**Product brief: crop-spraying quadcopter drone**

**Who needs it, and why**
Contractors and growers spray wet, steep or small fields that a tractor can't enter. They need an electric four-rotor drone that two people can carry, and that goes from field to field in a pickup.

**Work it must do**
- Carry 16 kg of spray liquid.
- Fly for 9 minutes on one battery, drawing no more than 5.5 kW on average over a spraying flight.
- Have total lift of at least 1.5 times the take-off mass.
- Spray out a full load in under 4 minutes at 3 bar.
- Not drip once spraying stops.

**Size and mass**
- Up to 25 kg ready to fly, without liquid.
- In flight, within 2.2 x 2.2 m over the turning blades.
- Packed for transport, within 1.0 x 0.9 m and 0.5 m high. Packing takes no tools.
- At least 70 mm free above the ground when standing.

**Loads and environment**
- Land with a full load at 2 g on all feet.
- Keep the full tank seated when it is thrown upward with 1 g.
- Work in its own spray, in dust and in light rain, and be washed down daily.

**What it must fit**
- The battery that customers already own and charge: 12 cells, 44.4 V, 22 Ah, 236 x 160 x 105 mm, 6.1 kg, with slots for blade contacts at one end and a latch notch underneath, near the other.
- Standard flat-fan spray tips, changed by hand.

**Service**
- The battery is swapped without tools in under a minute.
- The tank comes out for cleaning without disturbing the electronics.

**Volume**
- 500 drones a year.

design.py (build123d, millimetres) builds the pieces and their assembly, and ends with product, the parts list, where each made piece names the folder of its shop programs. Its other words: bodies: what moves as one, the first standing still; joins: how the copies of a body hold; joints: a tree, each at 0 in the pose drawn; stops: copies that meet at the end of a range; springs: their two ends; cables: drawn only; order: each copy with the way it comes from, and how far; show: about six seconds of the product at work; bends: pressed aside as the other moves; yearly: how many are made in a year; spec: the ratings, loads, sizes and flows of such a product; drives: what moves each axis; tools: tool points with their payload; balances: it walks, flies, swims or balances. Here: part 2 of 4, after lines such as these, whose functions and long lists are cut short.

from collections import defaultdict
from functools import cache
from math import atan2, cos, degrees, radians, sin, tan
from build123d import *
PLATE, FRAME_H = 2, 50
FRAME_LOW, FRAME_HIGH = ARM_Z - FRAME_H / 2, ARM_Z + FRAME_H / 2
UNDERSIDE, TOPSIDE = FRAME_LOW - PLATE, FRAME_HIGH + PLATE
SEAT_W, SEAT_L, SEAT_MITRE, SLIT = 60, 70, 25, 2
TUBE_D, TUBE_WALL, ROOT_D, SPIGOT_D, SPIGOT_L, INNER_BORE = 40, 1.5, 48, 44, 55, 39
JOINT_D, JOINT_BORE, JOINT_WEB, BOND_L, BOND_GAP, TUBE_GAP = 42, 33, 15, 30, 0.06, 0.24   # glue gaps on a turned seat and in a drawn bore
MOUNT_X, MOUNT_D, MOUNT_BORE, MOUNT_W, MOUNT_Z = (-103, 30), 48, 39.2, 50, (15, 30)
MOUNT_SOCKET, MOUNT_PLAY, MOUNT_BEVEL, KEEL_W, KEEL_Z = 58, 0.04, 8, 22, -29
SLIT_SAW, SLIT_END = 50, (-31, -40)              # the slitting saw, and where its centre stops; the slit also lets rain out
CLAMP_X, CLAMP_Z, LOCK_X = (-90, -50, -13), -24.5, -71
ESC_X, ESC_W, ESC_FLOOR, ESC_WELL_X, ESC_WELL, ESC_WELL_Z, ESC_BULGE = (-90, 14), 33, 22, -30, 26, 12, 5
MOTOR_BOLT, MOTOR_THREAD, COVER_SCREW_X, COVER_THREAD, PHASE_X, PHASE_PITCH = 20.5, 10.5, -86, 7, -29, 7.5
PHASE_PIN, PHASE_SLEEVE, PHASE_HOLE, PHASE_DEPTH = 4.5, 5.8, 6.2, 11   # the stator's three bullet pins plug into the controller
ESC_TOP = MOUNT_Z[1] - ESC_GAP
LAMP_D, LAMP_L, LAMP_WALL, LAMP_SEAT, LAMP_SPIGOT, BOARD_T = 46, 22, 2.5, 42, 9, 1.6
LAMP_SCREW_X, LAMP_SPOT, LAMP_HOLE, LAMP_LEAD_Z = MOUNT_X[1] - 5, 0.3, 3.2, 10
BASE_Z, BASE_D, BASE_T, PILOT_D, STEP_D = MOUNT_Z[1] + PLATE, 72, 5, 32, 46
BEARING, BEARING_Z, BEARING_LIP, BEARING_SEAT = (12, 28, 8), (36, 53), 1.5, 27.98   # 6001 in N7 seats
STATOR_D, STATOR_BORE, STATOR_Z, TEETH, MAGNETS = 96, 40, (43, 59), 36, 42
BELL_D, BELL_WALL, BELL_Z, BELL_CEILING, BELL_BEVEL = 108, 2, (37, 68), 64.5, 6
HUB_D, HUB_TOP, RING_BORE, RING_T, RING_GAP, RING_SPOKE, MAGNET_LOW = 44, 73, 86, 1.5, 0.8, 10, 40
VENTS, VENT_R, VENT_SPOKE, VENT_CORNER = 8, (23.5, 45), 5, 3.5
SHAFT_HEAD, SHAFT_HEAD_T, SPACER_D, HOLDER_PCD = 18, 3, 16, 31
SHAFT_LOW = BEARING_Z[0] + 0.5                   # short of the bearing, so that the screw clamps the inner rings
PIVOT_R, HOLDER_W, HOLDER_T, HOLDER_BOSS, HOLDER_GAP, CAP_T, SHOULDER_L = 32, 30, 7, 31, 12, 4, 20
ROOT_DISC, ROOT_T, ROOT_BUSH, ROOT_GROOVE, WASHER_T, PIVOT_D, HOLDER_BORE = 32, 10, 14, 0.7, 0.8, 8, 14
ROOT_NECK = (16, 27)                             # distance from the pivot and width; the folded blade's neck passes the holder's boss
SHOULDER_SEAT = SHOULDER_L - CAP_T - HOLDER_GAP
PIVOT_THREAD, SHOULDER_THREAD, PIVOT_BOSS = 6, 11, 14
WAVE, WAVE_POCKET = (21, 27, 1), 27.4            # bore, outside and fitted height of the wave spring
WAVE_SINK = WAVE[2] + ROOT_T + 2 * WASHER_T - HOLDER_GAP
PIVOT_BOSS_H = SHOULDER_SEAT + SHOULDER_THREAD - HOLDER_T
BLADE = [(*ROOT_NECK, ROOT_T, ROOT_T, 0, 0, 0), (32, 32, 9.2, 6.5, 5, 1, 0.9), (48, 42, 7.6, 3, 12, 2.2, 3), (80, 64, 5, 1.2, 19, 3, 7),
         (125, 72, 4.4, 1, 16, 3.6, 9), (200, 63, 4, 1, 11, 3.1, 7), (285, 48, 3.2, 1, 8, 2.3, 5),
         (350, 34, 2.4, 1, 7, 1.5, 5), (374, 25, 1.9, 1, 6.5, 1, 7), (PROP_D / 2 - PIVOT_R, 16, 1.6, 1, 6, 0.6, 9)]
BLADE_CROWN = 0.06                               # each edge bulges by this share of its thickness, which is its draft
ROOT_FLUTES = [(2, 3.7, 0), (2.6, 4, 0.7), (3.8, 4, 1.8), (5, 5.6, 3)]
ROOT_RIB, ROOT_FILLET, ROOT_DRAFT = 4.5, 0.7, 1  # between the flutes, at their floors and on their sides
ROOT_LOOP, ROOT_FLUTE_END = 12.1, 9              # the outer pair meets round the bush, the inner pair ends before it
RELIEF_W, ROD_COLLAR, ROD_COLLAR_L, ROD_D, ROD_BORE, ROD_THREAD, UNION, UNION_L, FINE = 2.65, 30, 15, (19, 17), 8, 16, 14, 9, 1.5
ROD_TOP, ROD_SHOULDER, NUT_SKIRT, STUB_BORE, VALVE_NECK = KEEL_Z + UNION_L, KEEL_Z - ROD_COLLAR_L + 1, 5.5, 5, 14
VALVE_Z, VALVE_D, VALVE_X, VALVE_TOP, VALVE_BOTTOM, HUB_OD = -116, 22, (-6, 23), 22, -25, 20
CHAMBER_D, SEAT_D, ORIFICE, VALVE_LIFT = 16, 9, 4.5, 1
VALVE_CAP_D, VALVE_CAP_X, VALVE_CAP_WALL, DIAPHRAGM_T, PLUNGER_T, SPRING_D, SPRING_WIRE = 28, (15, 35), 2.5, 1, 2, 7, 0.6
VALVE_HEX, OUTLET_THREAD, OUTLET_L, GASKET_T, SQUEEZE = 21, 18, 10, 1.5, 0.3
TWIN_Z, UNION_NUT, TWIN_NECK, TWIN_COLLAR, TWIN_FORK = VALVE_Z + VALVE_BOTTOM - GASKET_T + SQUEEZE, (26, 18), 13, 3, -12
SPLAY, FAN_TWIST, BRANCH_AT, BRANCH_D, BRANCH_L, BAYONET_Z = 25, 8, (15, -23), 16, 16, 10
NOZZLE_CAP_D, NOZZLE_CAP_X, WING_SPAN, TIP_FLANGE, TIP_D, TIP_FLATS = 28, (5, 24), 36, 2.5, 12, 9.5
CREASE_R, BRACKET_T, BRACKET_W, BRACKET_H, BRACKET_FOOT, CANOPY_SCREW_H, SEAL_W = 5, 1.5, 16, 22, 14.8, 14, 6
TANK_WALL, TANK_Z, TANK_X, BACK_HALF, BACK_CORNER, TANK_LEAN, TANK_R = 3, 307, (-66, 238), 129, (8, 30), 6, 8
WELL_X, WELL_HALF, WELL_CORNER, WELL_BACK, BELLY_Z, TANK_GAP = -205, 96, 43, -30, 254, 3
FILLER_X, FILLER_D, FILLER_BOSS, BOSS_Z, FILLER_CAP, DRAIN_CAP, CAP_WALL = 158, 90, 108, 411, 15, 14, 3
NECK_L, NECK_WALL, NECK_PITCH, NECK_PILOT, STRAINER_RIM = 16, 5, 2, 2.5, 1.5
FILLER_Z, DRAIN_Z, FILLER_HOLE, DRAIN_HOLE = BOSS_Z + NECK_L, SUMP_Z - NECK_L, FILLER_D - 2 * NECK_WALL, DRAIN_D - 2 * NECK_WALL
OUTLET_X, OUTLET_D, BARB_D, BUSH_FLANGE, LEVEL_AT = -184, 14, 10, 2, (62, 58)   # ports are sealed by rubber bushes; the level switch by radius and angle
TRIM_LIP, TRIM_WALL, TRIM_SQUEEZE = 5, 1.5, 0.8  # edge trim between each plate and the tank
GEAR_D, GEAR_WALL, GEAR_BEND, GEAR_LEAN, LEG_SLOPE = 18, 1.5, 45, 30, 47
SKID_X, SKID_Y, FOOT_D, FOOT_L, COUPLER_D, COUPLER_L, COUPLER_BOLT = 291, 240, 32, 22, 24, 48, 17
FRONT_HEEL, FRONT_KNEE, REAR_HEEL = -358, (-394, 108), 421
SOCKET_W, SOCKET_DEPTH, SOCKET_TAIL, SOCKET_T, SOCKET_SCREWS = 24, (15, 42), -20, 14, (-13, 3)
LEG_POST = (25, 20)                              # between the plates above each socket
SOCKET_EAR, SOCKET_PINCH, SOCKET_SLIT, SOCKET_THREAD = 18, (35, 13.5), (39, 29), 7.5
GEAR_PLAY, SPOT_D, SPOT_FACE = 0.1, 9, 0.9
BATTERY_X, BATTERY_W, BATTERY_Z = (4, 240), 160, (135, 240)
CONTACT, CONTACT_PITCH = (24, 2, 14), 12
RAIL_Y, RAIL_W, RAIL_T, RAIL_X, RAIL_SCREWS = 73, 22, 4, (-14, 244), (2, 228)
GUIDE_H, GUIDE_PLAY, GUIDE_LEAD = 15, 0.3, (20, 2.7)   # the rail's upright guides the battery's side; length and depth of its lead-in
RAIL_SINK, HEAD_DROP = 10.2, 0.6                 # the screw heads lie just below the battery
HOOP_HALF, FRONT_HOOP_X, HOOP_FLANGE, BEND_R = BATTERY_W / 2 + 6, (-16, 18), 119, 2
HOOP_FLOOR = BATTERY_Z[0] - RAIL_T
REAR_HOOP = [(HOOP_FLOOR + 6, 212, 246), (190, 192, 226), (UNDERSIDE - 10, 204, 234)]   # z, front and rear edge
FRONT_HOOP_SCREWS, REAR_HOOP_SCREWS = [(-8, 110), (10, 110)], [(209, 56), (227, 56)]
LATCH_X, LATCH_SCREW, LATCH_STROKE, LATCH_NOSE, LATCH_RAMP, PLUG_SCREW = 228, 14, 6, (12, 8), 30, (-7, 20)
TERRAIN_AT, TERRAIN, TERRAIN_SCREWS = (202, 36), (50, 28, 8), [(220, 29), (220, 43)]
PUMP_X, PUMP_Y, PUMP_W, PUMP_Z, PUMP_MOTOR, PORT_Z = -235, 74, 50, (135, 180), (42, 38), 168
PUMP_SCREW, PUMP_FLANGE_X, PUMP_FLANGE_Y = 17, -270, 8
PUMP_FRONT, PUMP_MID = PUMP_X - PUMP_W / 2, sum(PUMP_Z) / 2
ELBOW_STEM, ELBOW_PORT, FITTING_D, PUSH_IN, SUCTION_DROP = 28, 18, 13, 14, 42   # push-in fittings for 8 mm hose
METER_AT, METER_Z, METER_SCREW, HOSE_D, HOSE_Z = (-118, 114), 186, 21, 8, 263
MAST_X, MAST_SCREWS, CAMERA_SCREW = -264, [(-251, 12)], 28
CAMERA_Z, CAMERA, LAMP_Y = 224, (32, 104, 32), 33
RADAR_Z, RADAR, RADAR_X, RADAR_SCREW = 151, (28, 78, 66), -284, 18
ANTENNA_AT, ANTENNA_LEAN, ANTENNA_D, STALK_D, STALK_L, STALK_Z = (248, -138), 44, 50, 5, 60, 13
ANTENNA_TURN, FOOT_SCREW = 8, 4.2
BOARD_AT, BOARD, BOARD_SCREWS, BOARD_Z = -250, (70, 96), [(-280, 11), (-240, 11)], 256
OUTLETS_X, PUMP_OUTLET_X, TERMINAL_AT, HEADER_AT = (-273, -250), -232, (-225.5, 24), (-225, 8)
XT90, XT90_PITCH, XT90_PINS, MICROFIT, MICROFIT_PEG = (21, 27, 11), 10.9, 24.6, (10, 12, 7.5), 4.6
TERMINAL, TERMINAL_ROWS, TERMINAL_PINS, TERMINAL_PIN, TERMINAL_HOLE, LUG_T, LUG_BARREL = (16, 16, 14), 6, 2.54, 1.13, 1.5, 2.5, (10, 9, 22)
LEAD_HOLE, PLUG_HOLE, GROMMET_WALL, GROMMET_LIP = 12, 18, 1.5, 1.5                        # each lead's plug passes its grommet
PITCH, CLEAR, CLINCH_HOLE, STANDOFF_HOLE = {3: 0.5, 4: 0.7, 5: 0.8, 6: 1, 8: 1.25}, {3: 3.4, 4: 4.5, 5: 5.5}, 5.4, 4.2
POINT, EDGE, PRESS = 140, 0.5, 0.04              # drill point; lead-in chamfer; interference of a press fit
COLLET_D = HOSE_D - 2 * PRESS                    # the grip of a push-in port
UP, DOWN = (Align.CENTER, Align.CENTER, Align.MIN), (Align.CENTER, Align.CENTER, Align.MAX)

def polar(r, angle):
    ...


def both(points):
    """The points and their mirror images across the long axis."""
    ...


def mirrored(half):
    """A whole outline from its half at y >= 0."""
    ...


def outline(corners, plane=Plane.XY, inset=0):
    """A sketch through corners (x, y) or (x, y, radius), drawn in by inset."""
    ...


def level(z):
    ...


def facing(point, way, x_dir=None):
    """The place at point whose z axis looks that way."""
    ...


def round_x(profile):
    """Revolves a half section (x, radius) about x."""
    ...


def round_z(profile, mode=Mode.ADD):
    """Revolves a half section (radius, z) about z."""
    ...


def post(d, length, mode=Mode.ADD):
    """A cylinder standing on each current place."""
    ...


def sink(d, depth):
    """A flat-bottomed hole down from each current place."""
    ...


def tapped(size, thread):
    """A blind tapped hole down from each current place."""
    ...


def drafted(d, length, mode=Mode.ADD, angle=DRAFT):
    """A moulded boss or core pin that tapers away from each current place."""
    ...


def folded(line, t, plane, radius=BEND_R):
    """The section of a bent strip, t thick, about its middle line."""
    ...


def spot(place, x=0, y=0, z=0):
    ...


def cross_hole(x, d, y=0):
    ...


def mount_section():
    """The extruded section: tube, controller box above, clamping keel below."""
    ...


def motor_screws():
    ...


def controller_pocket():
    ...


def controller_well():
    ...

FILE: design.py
def make_motor_mount():
    (inner, outer), top = MOUNT_X, MOUNT_Z[1]
    with BuildPart() as mount:
        extrude(Plane.YZ.offset(inner) * mount_section(), outer - inner)
        for x, way, d, depth in ((inner, -1, TUBE_D + MOUNT_PLAY, MOUNT_SOCKET), (outer, 1, LAMP_SEAT, LAMP_SPIGOT + BOARD_T)):
            with Locations(facing((x, 0, 0), (way, 0, 0))):
                sink(d, depth)
                Cone(d / 2 - EDGE, d / 2 + EDGE, 2 * EDGE, align=DOWN, mode=Mode.SUBTRACT)
        extrude(outline([(inner, top), (inner + MOUNT_BEVEL, top), (inner, top - MOUNT_BEVEL)], Plane.XZ), MOUNT_W, both=True, mode=Mode.SUBTRACT)
        extrude(level(top) * controller_pocket(), ESC_FLOOR - top, mode=Mode.SUBTRACT)
        extrude(level(top) * controller_well(), ESC_WELL_Z - top, mode=Mode.SUBTRACT)
        with Locations(*[(x, y, top) for x, y in motor_screws()]):
            tapped(4, MOTOR_THREAD)
        with Locations(*[(x, y, top) for x, y in both([(COVER_SCREW_X, MOTOR_BOLT)])]):
            tapped(3, COVER_THREAD)
        with BuildSketch(Plane.XZ):
            SlotCenterPoint((inner, SLIT_END[1]), SLIT_END, SLIT_SAW)
        extrude(amount=SLIT / 2, both=True, mode=Mode.SUBTRACT)
        with Locations(*[facing((x, KEEL_W / 2, CLAMP_Z), (0, 1, 0)) for x in CLAMP_X]):
            post(8, 10, Mode.SUBTRACT)
            sink(CLEAR[4], KEEL_W / 2)
            sink(4, KEEL_W + 1)
        with Locations(facing((LOCK_X, MOUNT_D / 2, 0), (0, 1, 0))):
            sink(8, EDGE)
            sink(4, 6)
        with Locations(*[facing((LAMP_SCREW_X, s * MOUNT_D / 2, 0), (0, s, 0)) for s in (-1, 1)]):
            sink(6, LAMP_SPOT)
            sink(3, 5)
        with Locations(facing((0, 0, KEEL_Z), (0, 0, -1))):
            sink(ROD_THREAD, 14)                 # M16 x 1.5
    return mount.part


def make_mount_cover():
    with BuildPart() as cover:
        with BuildSketch():
            with Locations(((MOUNT_X[0] + MOUNT_BEVEL + MOUNT_X[1]) / 2, 0)):
                RectangleRounded(MOUNT_X[1] - MOUNT_X[0] - MOUNT_BEVEL, MOUNT_W, 3)
            Circle(PILOT_D / 2 + 0.1, mode=Mode.SUBTRACT)
            with Locations((PHASE_X, 0)):
                SlotOverall(3 * PHASE_PITCH + 1, 7, rotation=90, mode=Mode.SUBTRACT)
            with Locations(*motor_screws()):
                Circle(CLEAR[4] / 2, mode=Mode.SUBTRACT)
            with Locations(*both([(COVER_SCREW_X, MOTOR_BOLT)])):
                Circle(CLEAR[3] / 2, mode=Mode.SUBTRACT)
        extrude(amount=PLATE)
    return cover.part


def lamp_hollow():
    bore, lean = LAMP_SEAT / 2 - LAMP_WALL, tan(radians(1))
    with BuildPart() as hollow:
        round_z([(0, -LAMP_SPIGOT), (bore, -LAMP_SPIGOT), (bore - (LAMP_L + LAMP_SPIGOT) * lean, LAMP_L - LAMP_WALL, 11.5), (0, LAMP_L - LAMP_WALL)])
    return hollow.part


def lamp_blank():
    """Rim on z = 0, dome up, spigot down."""
    r, spigot = LAMP_D / 2, LAMP_SEAT / 2 - 0.1
    with BuildPart() as blank:
        round_z([(0, -LAMP_SPIGOT), (spigot - 0.2, -LAMP_SPIGOT), (spigot, 0), (r, 0), (r - 2, LAMP_L, 14), (0, LAMP_L)])
        add(lamp_hollow(), mode=Mode.SUBTRACT)
    return blank.part


def lamp_holes():
    return [facing((0, s * LAMP_SEAT / 2, LAMP_SCREW_X - MOUNT_X[1]), (0, s, 0)) for s in (-1, 1)]


def make_lamp_cap():
    with BuildPart() as cap:
        add(lamp_blank())
        with Locations(*lamp_holes()):
            sink(LAMP_HOLE, 2 * LAMP_WALL)
    return cap.part


def make_lamp_board():
    with BuildPart() as board:
        post(LAMP_SEAT - 0.6, BOARD_T)
    return board.part


def phase_pins():
    return [(PHASE_X, k * PHASE_PITCH) for k in (-1, 0, 1)]


def base_holes():
    return [(*p, CLEAR[4]) for p in motor_screws()] + [(*p, PHASE_HOLE) for p in phase_pins()]


def make_motor_base():
    """Flange, two seats for 6001 bearings with a shoulder between them, and the stator's seat."""
    seat, shoulder, hub, pilot = BEARING_SEAT / 2, BEARING[1] / 2 - BEARING_LIP, (STATOR_BORE - BOND_GAP) / 2, PILOT_D / 2
    low, top, flange = BASE_Z - PLATE + 0.2, BEARING_Z[1] + BEARING[2], BASE_Z + BASE_T
    with BuildPart() as base:
        round_z([(seat + EDGE, low), (pilot, low), (pilot, BASE_Z), (BASE_D / 2, BASE_Z), (BASE_D / 2, flange), (STEP_D / 2, flange),
                 (STEP_D / 2, STATOR_Z[0]), (hub, STATOR_Z[0]), (hub, top - EDGE), (hub - EDGE, top), (seat + EDGE, top), (seat, top - EDGE),
                 (seat, BEARING_Z[1]), (shoulder, BEARING_Z[1]), (shoulder, BEARING_Z[0] + BEARING[2]), (seat, BEARING_Z[0] + BEARING[2]), (seat, low + EDGE)])
        for x, y, d in base_holes():
            with Locations((x, y, flange)):
                sink(d, BASE_T)
    return base.part


def bell_blank():
    r, (low, top), magnets = BELL_D / 2, BELL_Z, STATOR_Z[1] + 2
    with BuildPart() as blank:
        round_z([(r - BELL_WALL, low), (r, low), (r, top - BELL_BEVEL), (r - BELL_BEVEL, top), (HUB_D / 2, top), (HUB_D / 2, HUB_TOP),
                 (BEARING[0] / 2 + EDGE, HUB_TOP), (BEARING[0] / 2, HUB_TOP - EDGE), (BEARING[0] / 2, BELL_CEILING), (r - BELL_BEVEL - 0.5, BELL_CEILING),
                 (r - BELL_WALL - 1, magnets + 1), (r - BELL_WALL - 1, magnets), (r - BELL_WALL, magnets)])
    return blank.part


def bell_vents():
    with BuildSketch() as vents:
        Circle(VENT_R[1])
        Circle(VENT_R[0], mode=Mode.SUBTRACT)
        with PolarLocations(sum(VENT_R) / 2, VENTS, 180 / VENTS):
            Rectangle(VENT_R[1], VENT_SPOKE, mode=Mode.SUBTRACT)
        fillet([v for v in vents.vertices() if abs(v.Y) > 0.01], VENT_CORNER)
    return vents.sketch


def holder_screws():
    return [polar(HOLDER_PCD / 2, 45 + 90 * k) for k in range(4)]


def make_motor_bell():
    with BuildPart() as bell:
        add(bell_blank())
        extrude(level(BELL_CEILING - 1) * bell_vents(), 6, mode=Mode.SUBTRACT)
        with Locations(*[(x, y, HUB_TOP) for x, y in holder_screws()]):
            sink(4, HUB_TOP - BELL_CEILING)
    return bell.part


def make_bell_ring():
    """Stands still inside the bell's rim, on four spokes under the motor's screws; the bell lifts off over it."""
    screw, rim = Vector(MOTOR_BOLT, MOTOR_BOLT).length, RING_BORE / 2
    with BuildPart() as ring:
        with BuildSketch():
            Circle(BELL_D / 2 - BELL_WALL - RING_GAP)
            Circle(rim, mode=Mode.SUBTRACT)
            with PolarLocations((screw + rim) / 2, 4, 45):
                SlotCenterToCenter(rim - screw, RING_SPOKE)
            with Locations(*motor_screws()):
                Circle(CLEAR[4] / 2, mode=Mode.SUBTRACT)
        extrude(amount=RING_T)
    return ring.part


def make_motor_shaft():
    """Pressed into the bell up to its head, which carries the lift and centres the blade holder."""
    r, press, head, low = BEARING[0] / 2, (BEARING[0] + PRESS) / 2, SHAFT_HEAD / 2 - 0.02, SHAFT_LOW
    with BuildPart() as shaft:
        round_z([(0, low), (r - EDGE, low), (r, low + EDGE), (r, BELL_CEILING), (press, BELL_CEILING), (press, HUB_TOP), (head, HUB_TOP),
                 (head, HUB_TOP + SHAFT_HEAD_T - EDGE), (head - EDGE, HUB_TOP + SHAFT_HEAD_T), (0, HUB_TOP + SHAFT_HEAD_T)])
        with Locations(facing((0, 0, low), (0, 0, -1))):
            tapped(5, 10.5)
    return shaft.part


def shaft_spacer(length):
    """Bears on a bearing's inner ring only."""
    with BuildPart() as spacer:
        post(SPACER_D, length)
        Hole(BEARING[0] / 2 + 0.05)
    return spacer.part


def make_rotor_spacer():
    return shaft_spacer(BELL_CEILING - BEARING_Z[1] - BEARING[2])


def make_bearing_spacer():
    return shaft_spacer(BEARING_Z[1] - BEARING_Z[0] - BEARING[2])


# ---- Propeller

def holder_plan():
    with BuildSketch() as plan:
        SlotCenterToCenter(2 * PIVOT_R, HOLDER_W)
        Circle(HUB_D / 2)
        fillet([v for v in plan.vertices() if abs(abs(v.Y) - HOLDER_W / 2) < 0.01 and abs(v.X) < HUB_D / 2], 8)
    return plan.sketch


def holder_boss():
    with BuildSketch() as boss:
        RectangleRounded(HOLDER_BOSS, HOLDER_BOSS, 4.5)
    return boss.sketch


def make_blade_holder():
    with BuildPart() as holder:
        extrude(holder_plan(), HOLDER_T)
        extrude(holder_boss(), HOLDER_T + HOLDER_GAP)
        Hole(HOLDER_BORE / 2)
        post(SHAFT_HEAD, SHAFT_HEAD_T + 0.5, Mode.SUBTRACT)
        with Locations(*holder_screws()):        # four M4 on a 31 mm circle
            Hole(CLEAR[4] / 2)
        with Locations((-PIVOT_R, 0, -PIVOT_BOSS_H), (PIVOT_R, 0, -PIVOT_BOSS_H)):
            post(PIVOT_BOSS, PIVOT_BOSS_H)       # lies in a vent of the bell and takes the whole thread of the pivot screw
        with Locations((-PIVOT_R, 0, HOLDER_T), (PIVOT_R, 0, HOLDER_T)):
            sink(WAVE_POCKET, WAVE_SINK)
            sink(PIVOT_D, SHOULDER_SEAT)
            sink(PIVOT_THREAD, HOLDER_T + PIVOT_BOSS_H)
    return holder.part


def make_blade_cap():
    with BuildPart() as cap:
        extrude(holder_plan(), CAP_T)
        Hole(HOLDER_BORE / 2)
        with Locations(*holder_screws()):
            Hole(CLEAR[4] / 2)
        with Locations((-PIVOT_R, 0), (PIVOT_R, 0)):
            Hole(PIVOT_D / 2)
    return cap.part


def blade_line(row, face):
    """Points from leading to trailing edge on a section's upper side (face 1), camber line (0) or lower side (-1)."""
    x, chord, thick, edge, pitch, camber, sweep = row
    width, points = chord - 2 * abs(face) * BLADE_CROWN * edge, []
    for s in (0, 0.04, 0.14, 0.3, 0.5, 0.7, 0.87, 1):
        y, z = polar((0.5 - s) * width - sweep, pitch)
        full = 2.4 * s ** 0.55 * (1 - s) ** 0.75
        points.append(Vector(x, y, z + 4 * camber * s * (1 - s) + face * (edge + (thick - edge) * full) / 2))
    return points


def blade_curve(points):
    return Edge.make_spline(points, parameters=[(points[0].Y - p.Y) / (points[0].Y - points[-1].Y) for p in points])


def blade_section(row):
    upper, middle, lower = (blade_line(row, face) for face in (1, 0, -1))
    lead, trail = (Edge.make_spline([upper[k], middle[k], lower[k]], parameters=[0, 0.5, 1]) for k in (0, -1))
    return Wire([blade_curve(upper), trail, blade_curve(lower), lead])


def root_loop(r, y):
    """A line round the pivot at radius r that sweeps on tangent arcs into the neck, y to each side."""
    x = ROOT_NECK[0]
    meet_x, meet_y = polar(r, 90 - 2 * degrees(atan2(r - y, x)))
    with BuildLine() as loop:
        TangentArc((x, y), (meet_x, meet_y), tangent=(-1, 0))
        heel = ThreePointArc((meet_x, meet_y), (-r, 0), (meet_x, -meet_y))
        TangentArc(heel @ 1, (x, -y), tangent=heel % 1)
    return loop.wire()


def root_plan(face):
    """The root's outline on its upper side (face 1), in its middle (0) or on its lower side (-1)."""
    inset = abs(face) * BLADE_CROWN * ROOT_T
    return level(face * ROOT_T / 2) * Face(root_loop(ROOT_DISC / 2 - inset, ROOT_NECK[1] / 2 - inset).close())


def flute_side(width):
    """Half a flute's section, from the corner of its floor upward."""
    return [(width / 2, 0, ROOT_FILLET), (width / 2 + ROOT_T * tan(radians(ROOT_DRAFT)), ROOT_T)]


def flute_sections(lane):
    """The flute that lies lane pitches ahead of the root's middle, from the neck to where it has run out."""
    sections = []
    for row, (width, floor, back) in zip(BLADE, ROOT_FLUTES):
        lower, side, y = blade_line(row, -1), flute_side(width), lane * (ROOT_RIB + width) - back
        below = blade_curve(lower).intersect(Plane.XZ.offset(-y))[0]
        sections.append(Pos(row[0], y, below.Z + floor) * outline([*side, *[(-p[0], *p[1:]) for p in side[::-1]]], Plane.YZ))
    return sections


def make_blade_bush():
    """Moulded into the blade's root, which fills its groove."""
    r, h, groove = ROOT_BUSH / 2, ROOT_T / 2, RELIEF_W / 2
    with BuildPart() as bush:
        round_z([(PIVOT_D / 2, -h), (r, -h), (r, -groove), (r - ROOT_GROOVE, -groove), (r - ROOT_GROOVE, groove), (r, groove), (r, h), (PIVOT_D / 2, h)])
    return bush.part


@cache
def make_blade_ccw():
    """Pivot on the z axis, span along x, leading edge toward +y. The root keeps its thickness to the neck and thins into the aerofoil without a step."""
    # Blades are paired to 0.2 g, and each rotor is balanced to grade G6.3.
    width, floor, _ = ROOT_FLUTES[0]
    pitch, floor_z, inner, outer = ROOT_RIB + width, floor - ROOT_T / 2, 0.5, 1.5
    flutes = {lane: flute_sections(lane) for lane in (outer, inner, -inner, -outer)}
    with BuildPart() as blade:
        loft([root_plan(face) for face in (-1, 0, 1)])
        add(Solid.make_loft([blade_section(row) for row in BLADE]))
        for sections in flutes.values():         # they run along the span, and leave the underside whole
            loft(sections, mode=Mode.SUBTRACT)
        sweep(flutes[outer][0], level(floor_z) * root_loop(ROOT_LOOP, outer * pitch), mode=Mode.SUBTRACT)
        for lane in (inner, -inner):
            end = Pos(ROOT_FLUTE_END, lane * pitch, floor_z)
            extrude(flutes[lane][0], ROOT_FLUTE_END - ROOT_NECK[0], mode=Mode.SUBTRACT)
            revolve(end * outline([(0, 0), *flute_side(width), (0, ROOT_T)], Plane.YZ), Axis(end), 180, mode=Mode.SUBTRACT)
        Hole(PIVOT_D / 2 + 1)
        add(make_blade_bush(), mode=Mode.SUBTRACT)
    return blade.part


def make_blade_cw():
    with BuildPart() as blade:
        add(mirror(make_blade_ccw(), Plane.XZ, mode=Mode.PRIVATE))
    return blade.part


# ---- Spray lance

def make_drop_rod():
    """A stem for an 8 mm push-in fitting, M16 x 1.5 into the motor mount, M14 x 1.5 into the valve; the liquid runs down its bore."""
    top, foot, bore, stub = ROD_TOP + PUSH_IN, VALVE_Z + VALVE_TOP, ROD_BORE / 2, HOSE_D / 2
    upper, lower, tip, step = ROD_THREAD / 2, UNION / 2, foot - UNION_L, ROD_TOP - 4
    with BuildPart() as rod:
        round_z([(STUB_BORE / 2, top), (stub - EDGE, top), (stub, top - EDGE), (stub, ROD_TOP), (upper - 1, ROD_TOP), (upper, ROD_TOP - 1),
                 (upper, ROD_SHOULDER + RELIEF_W), (upper - 1.1, ROD_SHOULDER + RELIEF_W), (upper - 1.1, ROD_SHOULDER), (ROD_D[0] / 2, ROD_SHOULDER),
                 (ROD_D[1] / 2, foot), (lower - 1.1, foot), (lower - 1.1, foot - RELIEF_W), (lower, foot - RELIEF_W), (lower, tip + 1), (lower - 1, tip),
                 (bore, tip), (bore, step), (STUB_BORE / 2, step + (bore - STUB_BORE / 2) / tan(radians(POINT / 2)))])
    return rod.part


def make_rod_nut():
    """Knurled jam nut, M16 x 1.5: the lance is turned until its nozzles stand across the flight path, and locked against the keel."""
    r, low, skirt = ROD_COLLAR / 2, KEEL_Z - ROD_COLLAR_L, ROD_D[0] / 2 + 0.4
    with BuildPart() as nut:
        round_z([(ROD_THREAD / 2, KEEL_Z), (r - EDGE, KEEL_Z), (r, KEEL_Z - EDGE), (r, low + 2), (r - 2, low), (skirt, low), (skirt, low + NUT_SKIRT),
                 (ROD_THREAD / 2, low + NUT_SKIRT)])
    return nut.part


UNION_DEPTH = UNION_L + GASKET_T - SQUEEZE


def valve_cores():
    """What the three slides form: inlet from above, ring chamber and seat bore from the side, outlet from below."""
    side = facing((VALVE_X[1], 0, 0), (-1, 0, 0))
    depth = VALVE_X[1] - VALVE_X[0] - 3
    with BuildPart() as inlet:
        with Locations(facing((0, 0, VALVE_TOP), (0, 0, -1))):
            drafted(UNION - FINE, UNION_DEPTH)
            drafted(6, VALVE_TOP - CHAMBER_D / 2 + 1.5)
    with BuildPart() as chamber:
        with Locations(side):
            drafted(CHAMBER_D, depth)
        with Locations(facing((VALVE_X[1] - depth, 0, 0), (1, 0, 0))):
            drafted(SEAT_D, depth, Mode.SUBTRACT)
        extrude(outline([(-4, -1), (4, -1), (4, -CHAMBER_D), (-4, -CHAMBER_D)], Plane.YZ.offset(VALVE_X[1] - depth)), 7, taper=1, mode=Mode.SUBTRACT)
        with Locations(side):
            drafted(ORIFICE, depth)
    with BuildPart() as outlet:
        with Locations((0, 0, VALVE_BOTTOM)):
            drafted(10, OUTLET_L - 2)
            drafted(5, -VALVE_BOTTOM)
    return inlet.part, chamber.part, outlet.part


def valve_blank():
    """As moulded, before its three threads are cut."""
    hub, neck, spigot, shoulder = HUB_OD / 2, VALVE_NECK / 2, OUTLET_THREAD / 2, VALVE_BOTTOM + OUTLET_L
    with BuildPart() as body:
        round_x([(VALVE_X[0] - 0.5, 0), (VALVE_X[0], VALVE_D / 2, 2), (VALVE_X[1], VALVE_D / 2), (VALVE_X[1], 0)])
        round_z([(0, VALVE_TOP), (hub, VALVE_TOP), (hub, VALVE_TOP - UNION_DEPTH - 1), (neck, 7), (neck, shoulder + 1), (spigot, shoulder - 1),
                 (spigot, VALVE_BOTTOM + 0.8), (spigot - 0.8, VALVE_BOTTOM), (0, VALVE_BOTTOM)])
        with BuildSketch(level(VALVE_TOP)):
            RegularPolygon(VALVE_HEX / 2, 6, major_radius=False)
            Circle(VALVE_HEX / 2 + 1, mode=Mode.INTERSECT)
        extrude(amount=-UNION_L)
        for core in valve_cores():
            add(core, mode=Mode.SUBTRACT)
    return body.part


def make_valve_body():
    """Anti-drip valve: M14 x 1.5 above, the side port M22 x 1.5 along x, and M18 x 1.5 below for the twin nozzle's union nut."""
    with BuildPart() as body:
        add(valve_blank())
        with Locations((0, 0, VALVE_TOP)):
            sink(UNION, UNION_DEPTH)
    return body.part


DIAPHRAGM_BACK = VALVE_X[1] + DIAPHRAGM_T - 0.2


def make_valve_cap():
    (mouth, end), r, w = VALVE_CAP_X, VALVE_CAP_D / 2, VALVE_CAP_WALL
    with BuildPart() as cap:
        round_x([(mouth, VALVE_D / 2), (mouth, r), (DIAPHRAGM_BACK + w, r - 0.2, 2), (DIAPHRAGM_BACK + w + 2, 10.3, 1), (end, 10, 3.5), (end, 0),
                 (end - w - 1.5, 0), (end - w - 1.5, 2.5), (end - w, 2.6), (end - w, 7.3, 1.5), (DIAPHRAGM_BACK, 7.5), (DIAPHRAGM_BACK, VALVE_D / 2)])
        with Locations(facing((mouth, 0, 0), (1, 0, 0))), PolarLocations(r - 0.2, 12):
            drafted(2.5, 9, angle=2)
        with Locations(facing((end, 5, 0), (-1, 0, 0))):
            drafted(1.5, w + 0.2, Mode.SUBTRACT, 1)      # vents the spring's room
    return cap.part


def make_diaphragm():
    with BuildPart() as diaphragm:
        post(VALVE_D - 1, DIAPHRAGM_T)
    return diaphragm.part


def make_valve_plunger():
    with BuildPart() as plunger:
        round_z([(0, 0), (5, 0), (5, PLUNGER_T), (2.5, PLUNGER_T), (2.5, PLUNGER_T + 3.5), (2, PLUNGER_T + 4), (0, PLUNGER_T + 4)])
    return plunger.part


SPRING_X = (VALVE_X[1] + DIAPHRAGM_T + PLUNGER_T, VALVE_CAP_X[1] - VALVE_CAP_WALL)


def make_valve_spring():
    with BuildPart() as spring:
        post(SPRING_D, SPRING_X[1] - SPRING_X[0])
        Hole(SPRING_D / 2 - SPRING_WIRE)
    return spring.part


# ---- Landing gear

GEAR_RISE = (UNDERSIDE - FOOT_D / 2) / cos(radians(GEAR_LEAN))     # skid to frame, in the leaning plane
LEG_WAY = Vector(cos(radians(LEG_SLOPE)), sin(radians(LEG_SLOPE)) * sin(radians(GEAR_LEAN)), -sin(radians(LEG_SLOPE)) * cos(radians(GEAR_LEAN)))
SOCKET_TILT = LEG_WAY.get_angle(Vector(0, 0, -1))


def gear_place(side):
    return Pos(0, side * SKID_Y, FOOT_D / 2) * Rot(90 + side * GEAR_LEAN, 0, 0)


def leg_corners(fore, short=SOCKET_DEPTH[0]):
    """From the coupler up to the socket, ending short of the frame's underside."""
    corners = [(-SKID_X, 0), (FRONT_HEEL, 0), FRONT_KNEE] if fore < 0 else [(SKID_X, 0), (REAR_HEEL, 0)]
    x, h = corners[-1]
    run = polar((GEAR_RISE - h) / sin(radians(LEG_SLOPE)) - short, LEG_SLOPE)
    return corners + [(x - fore * run[0], h + run[1])]


def socket_places():
    """Where each leg's axis meets the underside: left front, left rear, right front, right rear."""
    return [Pos(spot(gear_place(side), *leg_corners(fore, 0)[-1])) * Rot(0, 0, degrees(atan2(side * LEG_WAY.Y, fore * LEG_WAY.X)))
            for side in (-1, 1) for fore in (-1, 1)]


def leg(fore):
    with BuildPart() as tube:
        with BuildLine():
            FilletPolyline(*leg_corners(fore), radius=GEAR_BEND)
        with BuildSketch(Plane.YZ.offset(fore * SKID_X)):
            Circle(GEAR_D / 2)
            Circle(GEAR_D / 2 - GEAR_WALL, mode=Mode.SUBTRACT)
        sweep()
        cross_hole(fore * (SKID_X + COUPLER_BOLT), CLEAR[4])
    return tube.part


def make_front_leg():
    return leg(-1)


def make_rear_leg():
    return leg(1)


def make_skid_rail():
    end, r = SKID_X - 0.5, GEAR_D / 2
    with BuildPart() as rail:
        round_x([(-end, r - GEAR_WALL), (-end, r), (end, r), (end, r - GEAR_WALL)])
        for s in (-1, 1):
            cross_hole(s * (SKID_X - COUPLER_BOLT), CLEAR[4])
    return rail.part


def make_skid_coupler():
    end, r, bore = COUPLER_L / 2, COUPLER_D / 2, (GEAR_D + GEAR_PLAY) / 2
    half = [(end - EDGE, bore), (end, bore + EDGE), (end, r - 1), (end - 1, r)]
    with BuildPart() as coupler:
        round_x(half + [(-x, y) for x, y in half[::-1]])
        with Locations(*[facing((sx * COUPLER_BOLT, 0, sz * r), (0, 0, sz)) for sx in (-1, 1) for sz in (-1, 1)]):
            sink(SPOT_D, SPOT_FACE)
            sink(CLEAR[4], r)
    return coupler.part


def make_foot():
    end, r, bore = FOOT_L / 2, FOOT_D / 2, COUPLER_D / 2 - 0.2
    with BuildPart() as foot:
        round_x([(-end, bore), (-end, r, 3), (end, r, 3), (end, bore)])
    return foot.part


def on_leg(along, below=0):
    """A point of the socket's side view, along the leg's axis and below it."""
    (x, z), (u, w) = polar(along, SOCKET_TILT - 90), polar(below, SOCKET_TILT - 180)
    return x + u, z + w


def socket_side():
    w, mouth = SOCKET_W / 2, SOCKET_DEPTH[1]
    ear = on_leg(mouth - 15, SOCKET_EAR)
    return outline([(SOCKET_TAIL, 0), (w / cos(radians(SOCKET_TILT)), 0), (*on_leg(mouth, -w), 1), (*on_leg(mouth, SOCKET_EAR), 3), (*ear, 6),
                    (ear[0] - 10, -SOCKET_T, 6), (SOCKET_TAIL, -SOCKET_T, 4)], Plane.XZ)


def make_leg_socket():
    """Top face on z = 0; a slit clamp for the leg, which leaves outward and down."""
    (mx, mz), (px, pz) = on_leg(SOCKET_DEPTH[1]), on_leg(*SOCKET_PINCH)
    bore = GEAR_D + GEAR_PLAY / 2
    with BuildPart() as socket:
        extrude(socket_side(), SOCKET_W / 2, both=True)
        with Locations(facing((mx, 0, mz), (mx, 0, mz))):
            sink(bore, SOCKET_DEPTH[1] - SOCKET_DEPTH[0])
            Cone(bore / 2 - EDGE, bore / 2 + EDGE, 2 * EDGE, align=DOWN, mode=Mode.SUBTRACT)
        with BuildSketch(Plane.XZ):
            SlotCenterPoint(on_leg(SOCKET_SLIT[0] + 20, SOCKET_SLIT[1]), on_leg(*SOCKET_SLIT), SLIT_SAW)
        extrude(amount=SLIT / 2, both=True, mode=Mode.SUBTRACT)
        with Locations(facing((px, SOCKET_W / 2, pz), (0, 1, 0))):
            sink(CLEAR[4], SOCKET_W / 2)
            sink(4, SOCKET_W)
        with Locations(*[(x, 0, 0) for x in SOCKET_SCREWS]):
            tapped(4, SOCKET_THREAD)
    return socket.part


def make_leg_post():
    """The socket's bolts pass through it, so that both plates share the leg's moment."""
    with BuildPart() as block:
        with Locations((sum(SOCKET_SCREWS) / 2, 0, 0)):
            Box(*LEG_POST, FRAME_H, align=UP)
        with Locations(*[(x, 0, FRAME_H) for x in SOCKET_SCREWS]):
            sink(CLEAR[4], FRAME_H)
    return block.part

# ---- Battery bay and brackets, drawn where they stand

def hoop_section(lip):
    """A U under the battery, its lips reaching to y = lip under the lower plate."""
    wall, floor, top = HOOP_HALF + PLATE / 2, HOOP_FLOOR - PLATE / 2, UNDERSIDE - PLATE / 2
    return folded([(-lip, top), (-wall, top), (-wall, floor), (wall, floor), (wall, top), (lip, top)], PLATE, Plane.YZ)


def holes_at(z, points, d):
    with Locations(*[(x, y, z) for x, y in points]):
        sink(d, PLATE)


def make_front_hoop():
    with BuildPart() as hoop:
        extrude(Pos(FRONT_HOOP_X[0], 0, 0) * hoop_section(HOOP_FLANGE), FRONT_HOOP_X[1] - FRONT_HOOP_X[0], dir=(1, 0, 0))
        holes_at(UNDERSIDE, both(FRONT_HOOP_SCREWS), CLEAR[4])
        holes_at(HOOP_FLOOR, both([PLUG_SCREW]), CLEAR[4])
        holes_at(HOOP_FLOOR, both([(RAIL_SCREWS[0], RAIL_Y)]), CLINCH_HOLE)
    return hoop.part


def make_rear_hoop():
    rows = [(HOOP_FLOOR - 5, *REAR_HOOP[0][1:]), *REAR_HOOP, (FRAME_LOW, *REAR_HOOP[-1][1:])]
    with BuildPart() as hoop:
        extrude(hoop_section(REAR_HOOP_SCREWS[0][1] - 8), 300, dir=(1, 0, 0))
        extrude(outline([(x, z) for z, x, _ in rows] + [(x, z) for z, _, x in rows[::-1]], Plane.XZ), BATTERY_W, both=True, mode=Mode.INTERSECT)
        holes_at(UNDERSIDE, both(REAR_HOOP_SCREWS), CLEAR[4])
        holes_at(HOOP_FLOOR, both(REAR_HOOP_SCREWS[1:]), 7)          # for the key
        holes_at(UNDERSIDE, both([(RAIL_SCREWS[1], RAIL_Y)]), 6)
        holes_at(HOOP_FLOOR, both([(RAIL_SCREWS[1], RAIL_Y)]), CLINCH_HOLE)
        holes_at(HOOP_FLOOR, both([(LATCH_X, LATCH_SCREW)]), CLEAR[4])
        with Locations((LATCH_X, 0, HOOP_FLOOR)):
            Box(LATCH_NOSE[0] + 1, LATCH_NOSE[1] + 1, PLATE, align=DOWN, mode=Mode.SUBTRACT)
        holes_at(HOOP_FLOOR, TERRAIN_SCREWS, CLEAR[3])
    return hoop.part


def guide_plan():
    """The rail's upright from above, with a lead-in at each end, so that one rail serves both sides."""
    end, face, (run, depth) = (RAIL_X[1] - RAIL_X[0]) / 2, BATTERY_W / 2 + GUIDE_PLAY - RAIL_Y, GUIDE_LEAD
    return outline([(-end, RAIL_W / 2), (-end, face + depth), (run - end, face), (end - run, face), (end, face + depth), (end, RAIL_W / 2)])


def rail_holes():
    return [(x - sum(RAIL_X) / 2, 0) for x in RAIL_SCREWS]


def make_battery_rail():
    """An angle under the battery's edge, about its own middle."""
    with BuildPart() as rail:
        Box(RAIL_X[1] - RAIL_X[0], RAIL_W, RAIL_T, align=UP)
        extrude(guide_plan(), GUIDE_H)
        with Locations(*[(x, y, RAIL_T) for x, y in rail_holes()]):
            Cone(0, RAIL_SINK / 2, RAIL_SINK / 2, align=DOWN, mode=Mode.SUBTRACT)
            sink(CLEAR[4], RAIL_T)
    return rail.part


def make_pump_bracket():
    """A T that hangs from the lower plate ahead of its pump, about y = 0; all its screws stay in reach."""
    web, top, stem, bar = PUMP_FRONT - PLATE / 2, UNDERSIDE - PLATE / 2, PUMP_FLANGE_Y + 6, PUMP_W / 2 - 1
    half = [(FRAME_LOW, stem), (PUMP_Z[1] + 10, stem, 10), (PUMP_MID + 12, bar, 4), (PUMP_MID - 12, bar, 4)]
    with BuildPart() as bracket:
        extrude(folded([(PUMP_FLANGE_X - 7, top), (web, top), (web, PUMP_MID - 12)], PLATE, Plane.XZ), PUMP_W / 2, both=True)
        extrude(outline([(y, z, *r) for z, y, *r in mirrored(half)], Plane.YZ), 300, dir=(-1, 0, 0), mode=Mode.INTERSECT)
        holes_at(UNDERSIDE, both([(PUMP_FLANGE_X, PUMP_FLANGE_Y)]), CLEAR[4])
        with Locations(*[facing((PUMP_FRONT, s * PUMP_SCREW, PUMP_MID), (1, 0, 0)) for s in (-1, 1)]):
            sink(CLEAR[4], PLATE)
    return bracket.part


def radar_screws():
    return [facing((RADAR_X, s * (RADAR[1] / 2 + PLATE), RADAR_Z + k * RADAR_SCREW), (0, s, 0)) for s in (-1, 1) for k in (-1, 1)]


def camera_screws():
    return [facing((MAST_X + PLATE, s * CAMERA_SCREW, CAMERA_Z), (1, 0, 0)) for s in (-1, 1)]


def make_sensor_bracket():
    """A web under the nose for the camera, with two wings for the radar."""
    web, top, wing, half = MAST_X + PLATE / 2, UNDERSIDE - PLATE / 2, (RADAR[1] + PLATE) / 2, RADAR[1] / 2 - BEND_R
    low, tall = RADAR_Z - RADAR_SCREW - 9, 2 * RADAR_SCREW + 18
    with BuildPart() as bracket:
        extrude(folded([(MAST_SCREWS[0][0] + 8, top), (web, top), (web, low)], PLATE, Plane.XZ), half, both=True)
        extrude(folded([(RADAR_X - 8, -wing), (web, -wing), (web, wing), (RADAR_X - 8, wing)], PLATE, level(low)), tall, dir=(0, 0, 1))
        holes_at(UNDERSIDE, both(MAST_SCREWS), CLEAR[4])
        with Locations(*radar_screws(), *camera_screws()):
            sink(CLEAR[3], PLATE)
        with Locations(facing((MAST_X + PLATE, 0, RADAR_Z), (1, 0, 0))):
            sink(40, PLATE)
    return bracket.part


ANTENNA_FOOT = Pos(*ANTENNA_AT, TOPSIDE) * Rot(0, 0, ANTENNA_TURN)


def foot_screws():
    """Two, so that the antenna can't swing into the propeller."""
    return both([(0, FOOT_SCREW)])


def stalk_place():
    return Pos(0, 0, STALK_Z) * Rot(0, ANTENNA_LEAN, 0)


def make_antenna_foot():
    with BuildPart() as foot:
        round_z([(0, 0), (8, 0), (8, STALK_Z + 1), (2, STALK_Z + 7), (0, STALK_Z + 7)])
        with Locations(stalk_place()):
            post(STALK_D + 0.1, 10, Mode.SUBTRACT)
        with Locations(*[facing((x, y, 0), (0, 0, -1)) for x, y in foot_screws()]):
            tapped(3, COVER_THREAD)
    return foot.part


def make_antenna_stalk():
    with BuildPart() as stalk:
        post(STALK_D, STALK_L)
    return stalk.part


def make_power_board():
    with BuildPart() as board:
        with BuildSketch():
            RectangleRounded(*BOARD, 3)
            with Locations(*[(x - BOARD_AT, y) for x, y in both(BOARD_SCREWS)]):
                Circle(1.6, mode=Mode.SUBTRACT)
            with Locations(*both([(x - BOARD_AT + s * XT90_PITCH / 2, BOARD[1] / 2 - XT90_PINS) for x in OUTLETS_X for s in (-1, 1)])):
                Circle(1.9, mode=Mode.SUBTRACT)
            with Locations(*both([(PUMP_OUTLET_X - BOARD_AT, BOARD[1] / 2 - MICROFIT_PEG)])):
                Circle(1.5, mode=Mode.SUBTRACT)
            with Locations(*both([(TERMINAL_AT[0] - BOARD_AT, TERMINAL_AT[1])])), GridLocations(TERMINAL_PINS, TERMINAL_PINS, TERMINAL_ROWS, TERMINAL_ROWS):
                Circle(TERMINAL_HOLE / 2, mode=Mode.SUBTRACT)
        extrude(amount=BOARD_T)
    return board.part


# ---- Bought parts

def hex_socket(z, across, depth):
    with BuildSketch(level(z)) as key:
        RegularPolygon(across / 2, 6, major_radius=False)
    extrude(key.sketch, -depth, mode=Mode.SUBTRACT)


def make_button_screw(d, length):
    """ISO 7380"""
    head, high = 1.9 * d if d < 6 else 1.75 * d, 0.55 * d
    with BuildPart() as screw:
        round_z([(0, -length), (0.38 * d, -length), (d / 2, 0.12 * d - length), (d / 2, 0), (head / 2, 0), (head / 2, 0.15 * high),
                 (0.78 * d, 0.66 * high), (0.4 * d, high), (0, high)])
        hex_socket(high, {3: 2, 4: 2.5, 5: 3, 8: 5}[d], 0.6 * high)
    return screw.part


def make_cap_screw(d, length):
    """ISO 4762"""
    head = 1.5 * d + 1
    with BuildPart() as screw:
        round_z([(0, -length), (0.38 * d, -length), (d / 2, 0.12 * d - length), (d / 2, 0), (head / 2, 0), (head / 2, 0.9 * d), (0.45 * head, d), (0, d)])
        hex_socket(d, {3: 2.5, 4: 3, 5: 4}[d], 0.55 * d)
    return screw.part


def make_countersunk_screw(d, length):
    """ISO 10642"""
    with BuildPart() as screw:
        round_z([(0, -length), (d / 2, -length), (d / 2, -0.62 * d), (1.12 * d, 0), (0, 0)])
        hex_socket(0, 2.5, 1.5)
    return screw.part


def make_shoulder_screw():
    """ISO 7379, 8 x 20 with M6"""
    r, thread, tip = PIVOT_D / 2 - 0.02, PIVOT_THREAD / 2, -SHOULDER_L - SHOULDER_THREAD
    with BuildPart() as screw:
        round_z([(0, tip), (thread, tip), (thread, -SHOULDER_L), (r, -SHOULDER_L), (r, 0), (6.5, 0), (6.5, 5), (6, 5.5), (0, 5.5)])
        hex_socket(5.5, 4, 3.3)
    return screw.part


def make_lock_nut():
    """ISO 10511 M4"""
    with BuildPart() as nut:
        with BuildSketch():
            RegularPolygon(3.5, 6, major_radius=False)
        extrude(amount=3.2)
        post(6.6, 5)
        Hole(2)
    return nut.part


def make_clinch_nut():
    with BuildPart() as nut:
        round_z([(2, -0.9), (CLINCH_HOLE / 2, -0.9), (CLINCH_HOLE / 2, 0), (3.95, 0), (3.95, 2), (2, 2)])
    return nut.part


def make_ring(bore, d, height):
    """Washers, flat seals, bearing rings and standoffs."""
    with BuildPart() as ring:
        post(d, height)
        Hole(bore / 2)
    return ring.part


def make_dowel(d, length):
    """ISO 2338"""
    with BuildPart() as pin:
        post(d, length)
        chamfer(pin.edges().filter_by(GeomType.CIRCLE), d / 10)
    return pin.part


def make_o_ring(bore, cord):
    with BuildPart() as ring:
        Torus((bore + cord) / 2, cord / 2)
    return ring.part


def case(size, radius=3, align=UP, mode=Mode.ADD):
    """A box with rounded upright edges on each current place."""
    with BuildPart() as box:
        with Locations((0, 0, 0)):
            Box(*size, align=align)
        fillet(box.edges().filter_by(Axis.Z), radius)
    add(box.part, mode=mode)


def make_stator():
    """Spoked carrier, laminated teeth and their coils; the three phases end in bullet pins under the inner spoke."""
    low, high = STATOR_Z
    with BuildPart() as stator:
        with BuildSketch(level(low)):
            Circle(37)
            Circle(34, mode=Mode.SUBTRACT)
            Circle(STEP_D / 2)
            Rectangle(70, 10)
            Rectangle(10, 70)
            Circle(STATOR_BORE / 2, mode=Mode.SUBTRACT)
            with PolarLocations((36 + STATOR_D / 2) / 2, TEETH):
                Rectangle(STATOR_D / 2 - 36, 4)
        extrude(amount=high - low)
        with Locations((0, 0, (low + high) / 2)), PolarLocations(42, TEETH):
            Box(8, 6, high - low + 4)
        with Locations((PHASE_X, 0, low + 1)):
            Box(6, 3 * PHASE_PITCH, 4, align=DOWN)
        with Locations(*[(x, y, ESC_TOP - PHASE_DEPTH) for x, y in phase_pins()]):
            post(PHASE_PIN, low - ESC_TOP + PHASE_DEPTH)
    return stator.part


def make_magnet_ring():
    low, high, r = MAGNET_LOW, STATOR_Z[1] + 2, BELL_D / 2 - BELL_WALL - 0.03
    with BuildPart() as ring:
        with BuildSketch(level(low)):
            Circle(r)
            Circle(r - 1.5, mode=Mode.SUBTRACT)
            with PolarLocations(STATOR_D / 2 + 1.8, MAGNETS):
                Rectangle(2.4, 6)
        extrude(amount=high - low)
    return ring.part


def make_speed_controller():
    """Potted; its capacitors and leads hang through the well into the arm's bore."""
    with BuildPart() as controller:
        with Locations((sum(ESC_X) / 2, 0, ESC_FLOOR)):
            case((ESC_X[1] - ESC_X[0] - 0.6, ESC_W - 0.6, ESC_TOP - ESC_FLOOR), 5.5)
        with Locations((ESC_WELL_X, 0, ESC_BULGE)):
            case((ESC_WELL - 4, ESC_WELL - 2, ESC_FLOOR - ESC_BULGE), 4)
        with Locations(*[(x, y, ESC_TOP) for x, y in phase_pins()]):
            sink(PHASE_PIN - PRESS, PHASE_DEPTH + 1)
    return controller.part


def make_hose_elbow():
    """Push-in elbow: stem down, mouth toward -x."""
    with BuildPart() as elbow:
        with Locations(facing((FITTING_D / 2, 0, 0), (-1, 0, 0))):
            post(FITTING_D, ELBOW_PORT + FITTING_D / 2)
        with Locations(Rot(180, 0, 0)):
            post(HOSE_D, ELBOW_STEM)
            post(11, ELBOW_STEM - PUSH_IN)
            post(5, ELBOW_STEM, Mode.SUBTRACT)
        with Locations(facing((-ELBOW_PORT, 0, 0), (-1, 0, 0))):
            sink(5, ELBOW_PORT + 2.5)
    return elbow.part


def make_rod_elbow():
    """Push-in at both ends: down over the drop rod's stem, mouth toward -x."""
    with BuildPart() as elbow:
        with Locations(facing((FITTING_D / 2, 0, 0), (-1, 0, 0))):
            post(FITTING_D, ELBOW_PORT + FITTING_D / 2)
        Cylinder(FITTING_D / 2 - 0.2, ELBOW_PORT, align=DOWN)
        with Locations((0, 0, -ELBOW_PORT)):
            post(COLLET_D, PUSH_IN, Mode.SUBTRACT)
            post(5, ELBOW_PORT, Mode.SUBTRACT)
        with Locations(facing((-ELBOW_PORT, 0, 0), (-1, 0, 0))):
            sink(5.5, ELBOW_PORT + 3)
    return elbow.part


def tee(span, span_d, drop, drop_d):
    """A push-in tee: run along x, branch down; ends of hose size are stems."""
    with BuildPart() as fitting:
        with Locations(Rot(0, 90, 0)):
            Cylinder(FITTING_D / 2, 2 * ELBOW_PORT)
            Cylinder(span_d / 2, 2 * span)
        Cylinder(drop_d / 2, drop, align=DOWN)
        with Locations(Rot(0, 90, 0)):
            Cylinder(3, 2 * span, mode=Mode.SUBTRACT)
        sink(5.8, drop)
    return fitting.part


def make_side_tee():
    return tee(ELBOW_PORT, FITTING_D, HOSE_Z - UNDERSIDE + PUSH_IN, HOSE_D)


def make_suction_tee():
    return tee(PUMP_Y - PUMP_W / 2 + PUSH_IN, HOSE_D, SUCTION_DROP, FITTING_D - 1)


def make_grommet(hole, sheet=PLATE):
    """For a plate whose underside is z = 0."""
    r, bore, rim = hole / 2, hole / 2 - GROMMET_WALL, hole / 2 + GROMMET_LIP
    with BuildPart() as grommet:
        round_z([(bore, -GROMMET_LIP), (rim, -GROMMET_LIP, 1), (rim, 0), (r, 0), (r, sheet), (rim, sheet), (rim, sheet + GROMMET_LIP, 1), (bore, sheet + GROMMET_LIP)])
    return grommet.part


def make_tank_bush():
    """Top-hat seal, squeezed between the tank's port and the barb that is pushed through it."""
    r, bore = OUTLET_D / 2 + 0.2, BARB_D / 2 - 0.2
    with BuildPart() as bush:
        round_z([(bore, -7), (r, -7), (r, 0), (10, 0), (10, BUSH_FLANGE), (bore, BUSH_FLANGE)])
    return bush.part


def make_tank_seal(plan, brackets=()):
    """Edge trim round the tank's opening in a plate whose underside is z = 0. It keeps spray out of the frame, and the tank in its place."""
    with BuildPart() as trim:
        extrude(outline(plan, level(-TRIM_WALL), -TANK_GAP - TRIM_LIP), PLATE + 2 * TRIM_WALL)
        with BuildSketch():
            add(outline(plan, inset=-TANK_GAP - TRIM_LIP - 1))
            add(outline(plan, inset=-TANK_GAP), mode=Mode.SUBTRACT)
        extrude(amount=PLATE, mode=Mode.SUBTRACT)
        blunt = [c if len(c) > 2 else (*c, 2) for c in plan]
        extrude(outline(blunt, inset=TRIM_SQUEEZE), 2 * PLATE, both=True, mode=Mode.SUBTRACT)
        for seat in brackets:                    # its lips are snipped round each
            with Locations(Pos(0, 0, -TOPSIDE) * seat):
                Box(2 * BRACKET_FOOT + 11.4, BRACKET_W + 2, 4 * PLATE, mode=Mode.SUBTRACT)
    return trim.part


BARB = [(BARB_D / 2 - EDGE, -11), (BARB_D / 2 + EDGE, -7.1), (BARB_D / 2, -7.1), (BARB_D / 2, BUSH_FLANGE)]


def make_tank_outlet():
    """Push-in fitting outside; inside, a barb behind the bush and a nipple for the suction hose."""
    with BuildPart() as outlet:
        round_z([(3, -18), (3.7, -18), (3.7, -11), *BARB, (9, BUSH_FLANGE), (9, 4), (6.5, 4), (6.5, 11), (3, 11)])
    return outlet.part


def make_level_sensor():
    """Its prism looks into the tank."""
    with BuildPart() as sensor:
        round_z([(0, -13), (2.5, -11), *BARB, (11, BUSH_FLANGE), (11, 6), (0, 6)])
    return sensor.part


def make_pump():
    """Head with a port on each side, and the motor can on top."""
    (low, high), (motor_d, motor_l) = PUMP_Z, PUMP_MOTOR
    with BuildPart() as pump:
        with Locations((0, 0, low)):
            case((PUMP_W, PUMP_W, high - low), 4)
            with Locations((0, 0, -4)):
                post(38, 4)
            with Locations((0, 0, -2)), GridLocations(40, 40, 2, 2):
                post(6, 2)
        with Locations((0, 0, high)):
            post(motor_d, motor_l)
            with Locations((0, 0, 5)):
                post(motor_d - 10, motor_l - 10, Mode.SUBTRACT)
            with Locations((0, 0, -4)):
                post(5.05, 10, Mode.SUBTRACT)
                sink(20, 9)
        with Locations(*[facing((0, s * PUMP_W / 2, PORT_Z), (0, s, 0)) for s in (-1, 1)]):
            sink(COLLET_D, PUSH_IN)
        with Locations(*[facing((sx * PUMP_W / 2, sy * PUMP_SCREW, PUMP_MID), (sx, 0, 0)) for sx in (-1, 1) for sy in (-1, 1)]):
            sink(4, 8)
    return pump.part


def make_pump_rotor():
    """Rotor, shaft and the eccentric that works the diaphragm."""
    high = PUMP_Z[1]
    with BuildPart() as rotor:
        with Locations((0, 0, high + 5.1)):
            post(PUMP_MOTOR[0] - 12, PUMP_MOTOR[1] - 10.2)
            Cylinder(2.5, 17, align=DOWN)
        with Locations((1.5, 0, high - 12)):
            post(15, 7.9)
    return rotor.part


def make_flow_meter():
    """Top of its flange on z = 0; the inlet looks toward -x."""
    drop = UNDERSIDE - METER_Z
    with BuildPart() as meter:
        case((2 * METER_SCREW + 10, 14, 6), 4, DOWN)
        Cylinder(6.5, drop + 6, align=DOWN)
        with Locations((0, 0, -16)):
            Cylinder(11, 32, align=DOWN)
        with Locations(facing((0, 0, -drop), (-1, 0, 0))):
            post(FITTING_D - 1, ELBOW_PORT)
            post(5, ELBOW_PORT, Mode.SUBTRACT)
        sink(COLLET_D, PUSH_IN)
        sink(5, drop + 2.5)
        with GridLocations(2 * METER_SCREW, 0, 2, 1):
            sink(CLEAR[4], 6)
    return meter.part


def branches():
    """The two outlets of the twin body, z along the spray and x along the fan. Both fans are turned a little, so that they pass each other."""
    return [Rot(0, 0, turn) * Pos(BRANCH_AT[0], 0, BRANCH_AT[1]) * Rot(0, 180 - SPLAY, 0) * Rot(0, 0, FAN_TWIST) for turn in (0, 180)]


def make_twin_body():
    """A Y that hangs by its collar in the union nut; each branch has two bayonet lugs."""
    fork = Vector(0, 0, TWIN_FORK)
    with BuildPart() as body:
        Cylinder(OUTLET_THREAD / 2 - 0.9, TWIN_COLLAR, align=DOWN)
        for d, branch_d, mode in ((TWIN_NECK, BRANCH_D, Mode.ADD), (6, 7, Mode.SUBTRACT)):
            Cylinder(d / 2, 2 - TWIN_FORK, align=DOWN, mode=mode)
            for branch in branches():
                with Locations(facing(fork, branch.position - fork)):
                    post(d - 1, (branch.position - fork).length + 1, mode)
                with Locations(branch * Pos(0, 0, -d / 3)):
                    post(branch_d, BRANCH_L + d / 3, mode)
                if mode == Mode.ADD:
                    with Locations(branch * Pos(0, 0, BAYONET_Z) * Rot(90, 0, 0)):
                        Cylinder(2, BRANCH_D + 5)
    return body.part


def make_union_nut():
    """Ribbed, M18 x 1.5: the nozzles are turned across the flight path and it is drawn up."""
    (d, length), floor = UNION_NUT, -TWIN_COLLAR
    low, r, lip = floor - 4, d / 2 - 1, TWIN_NECK / 2 + 0.1
    with BuildPart() as nut:
        round_z([(lip, floor), (lip, low), (r, low, 2), (r, low + length), (OUTLET_THREAD / 2, low + length), (OUTLET_THREAD / 2, floor)])
        with Locations((0, 0, low + 3)), PolarLocations(r - 0.2, 12):
            post(2.4, length - 3)
    return nut.part


TIP_Z = BRANCH_L + GASKET_T - SQUEEZE


def tip_key(play=0):
    """The tip's body with its two flats, which lie along the fan."""
    with BuildSketch() as key:
        Circle(TIP_D / 2 + play)
        Rectangle(2 * TIP_D, TIP_FLATS + 2 * play, mode=Mode.INTERSECT)
    return key.sketch


def make_nozzle_cap():
    """Ribbed and winged. It ends its quarter turn against the lugs, and its opening keys the tip."""
    (mouth, end), r, floor, bore = NOZZLE_CAP_X, NOZZLE_CAP_D / 2, TIP_Z + TIP_FLANGE, BRANCH_D / 2 + 0.15
    with BuildPart() as cap:
        round_z([(bore, mouth), (r - 1, mouth), (r - 1.5, end, 5), (0, end), (0, floor), (bore, floor)])
        with BuildSketch(level(mouth)):
            with PolarLocations(r - 2, 8):
                Rectangle(5, 2.8)
            with PolarLocations(WING_SPAN / 2 - 3, 2):
                Rectangle(6, 2.8)
        extrude(amount=end - mouth - 5, taper=1.5)
        extrude(level(floor) * tip_key(0.1), end - floor, mode=Mode.SUBTRACT)
        for turn in (0, 180):
            track = outline([(bore - 1, BAYONET_Z - 2), (bore + 3, BAYONET_Z - 2), (bore + 3, BAYONET_Z + 2.5), (bore - 1, BAYONET_Z + 2.5)], Plane.XZ)
            revolve(Rot(0, 0, turn) * track, Axis.Z, 105, mode=Mode.SUBTRACT)
        with Locations((0, 0, mouth)):
            Box(2 * bore + 5.5, 4.4, BAYONET_Z + 2.5 - mouth, align=UP, mode=Mode.SUBTRACT)
    return cap.part


def make_spray_tip():
    """Its slot, and the fan, lie along x."""
    with BuildPart() as tip:
        round_z([(0, 0), (7.5, 0), (7.5, TIP_FLANGE), (0, TIP_FLANGE)])
        extrude(tip_key(), 8)
        round_z([(0, 8), (4.5, 8), (3, 12), (0, 12)])
        round_z([(0, 0), (3, 0), (3, 6), (0.5, 9), (0.5, 12), (0, 12)], Mode.SUBTRACT)
        with Locations((0, 0, 12)):
            Box(TIP_D, 1, 3, mode=Mode.SUBTRACT)
    return tip.part


def make_fill_strainer():
    """Mesh basket that hangs in the filler neck by its flange."""
    r, rim = FILLER_HOLE / 2 - TANK_WALL - 1.5, FILLER_HOLE / 2 - 0.3
    with BuildPart() as basket:
        round_z([(0, -60), (r - 6, -60), (r, 0), (rim, 0), (rim, STRAINER_RIM), (r - 1, STRAINER_RIM), (r - 7, -59), (0, -59)])
    return basket.part


def make_sump_filter():
    """Hangs on the suction hose and stands loose over the drain cap's spigot, so that the cap can turn."""
    with BuildPart() as strainer:
        round_z([(11.4, 0), (13, 0), (13, 22), (3.7, 22), (3.7, 28), (3, 28), (3, 20), (11.4, 20)])
    return strainer.part


def make_vent_valve():
    """Its umbrella lies inside the cap: air comes in as the tank empties, and no liquid slops out."""
    with BuildPart() as vent:
        round_z([(0, -1.5), (4, -1.2), (8, -0.4), (8, 0), (2.1, 0), (2.1, CAP_WALL), (2.6, CAP_WALL), (1.5, CAP_WALL + 1.5), (0, CAP_WALL + 1.5)])
    return vent.part


def contact_places():
    """Two blades for each pole: minus on the left, plus on the right."""
    return [Pos(BATTERY_X[0], k * CONTACT_PITCH, BATTERY_Z[0] + 17) for k in (-1.5, -0.5, 0.5, 1.5)]


def make_contact_blade():
    with BuildPart() as blade:
        Box(*CONTACT)
        chamfer(blade.edges().filter_by(Axis.Z).group_by(Axis.X)[-1], 0.6)
    return blade.part
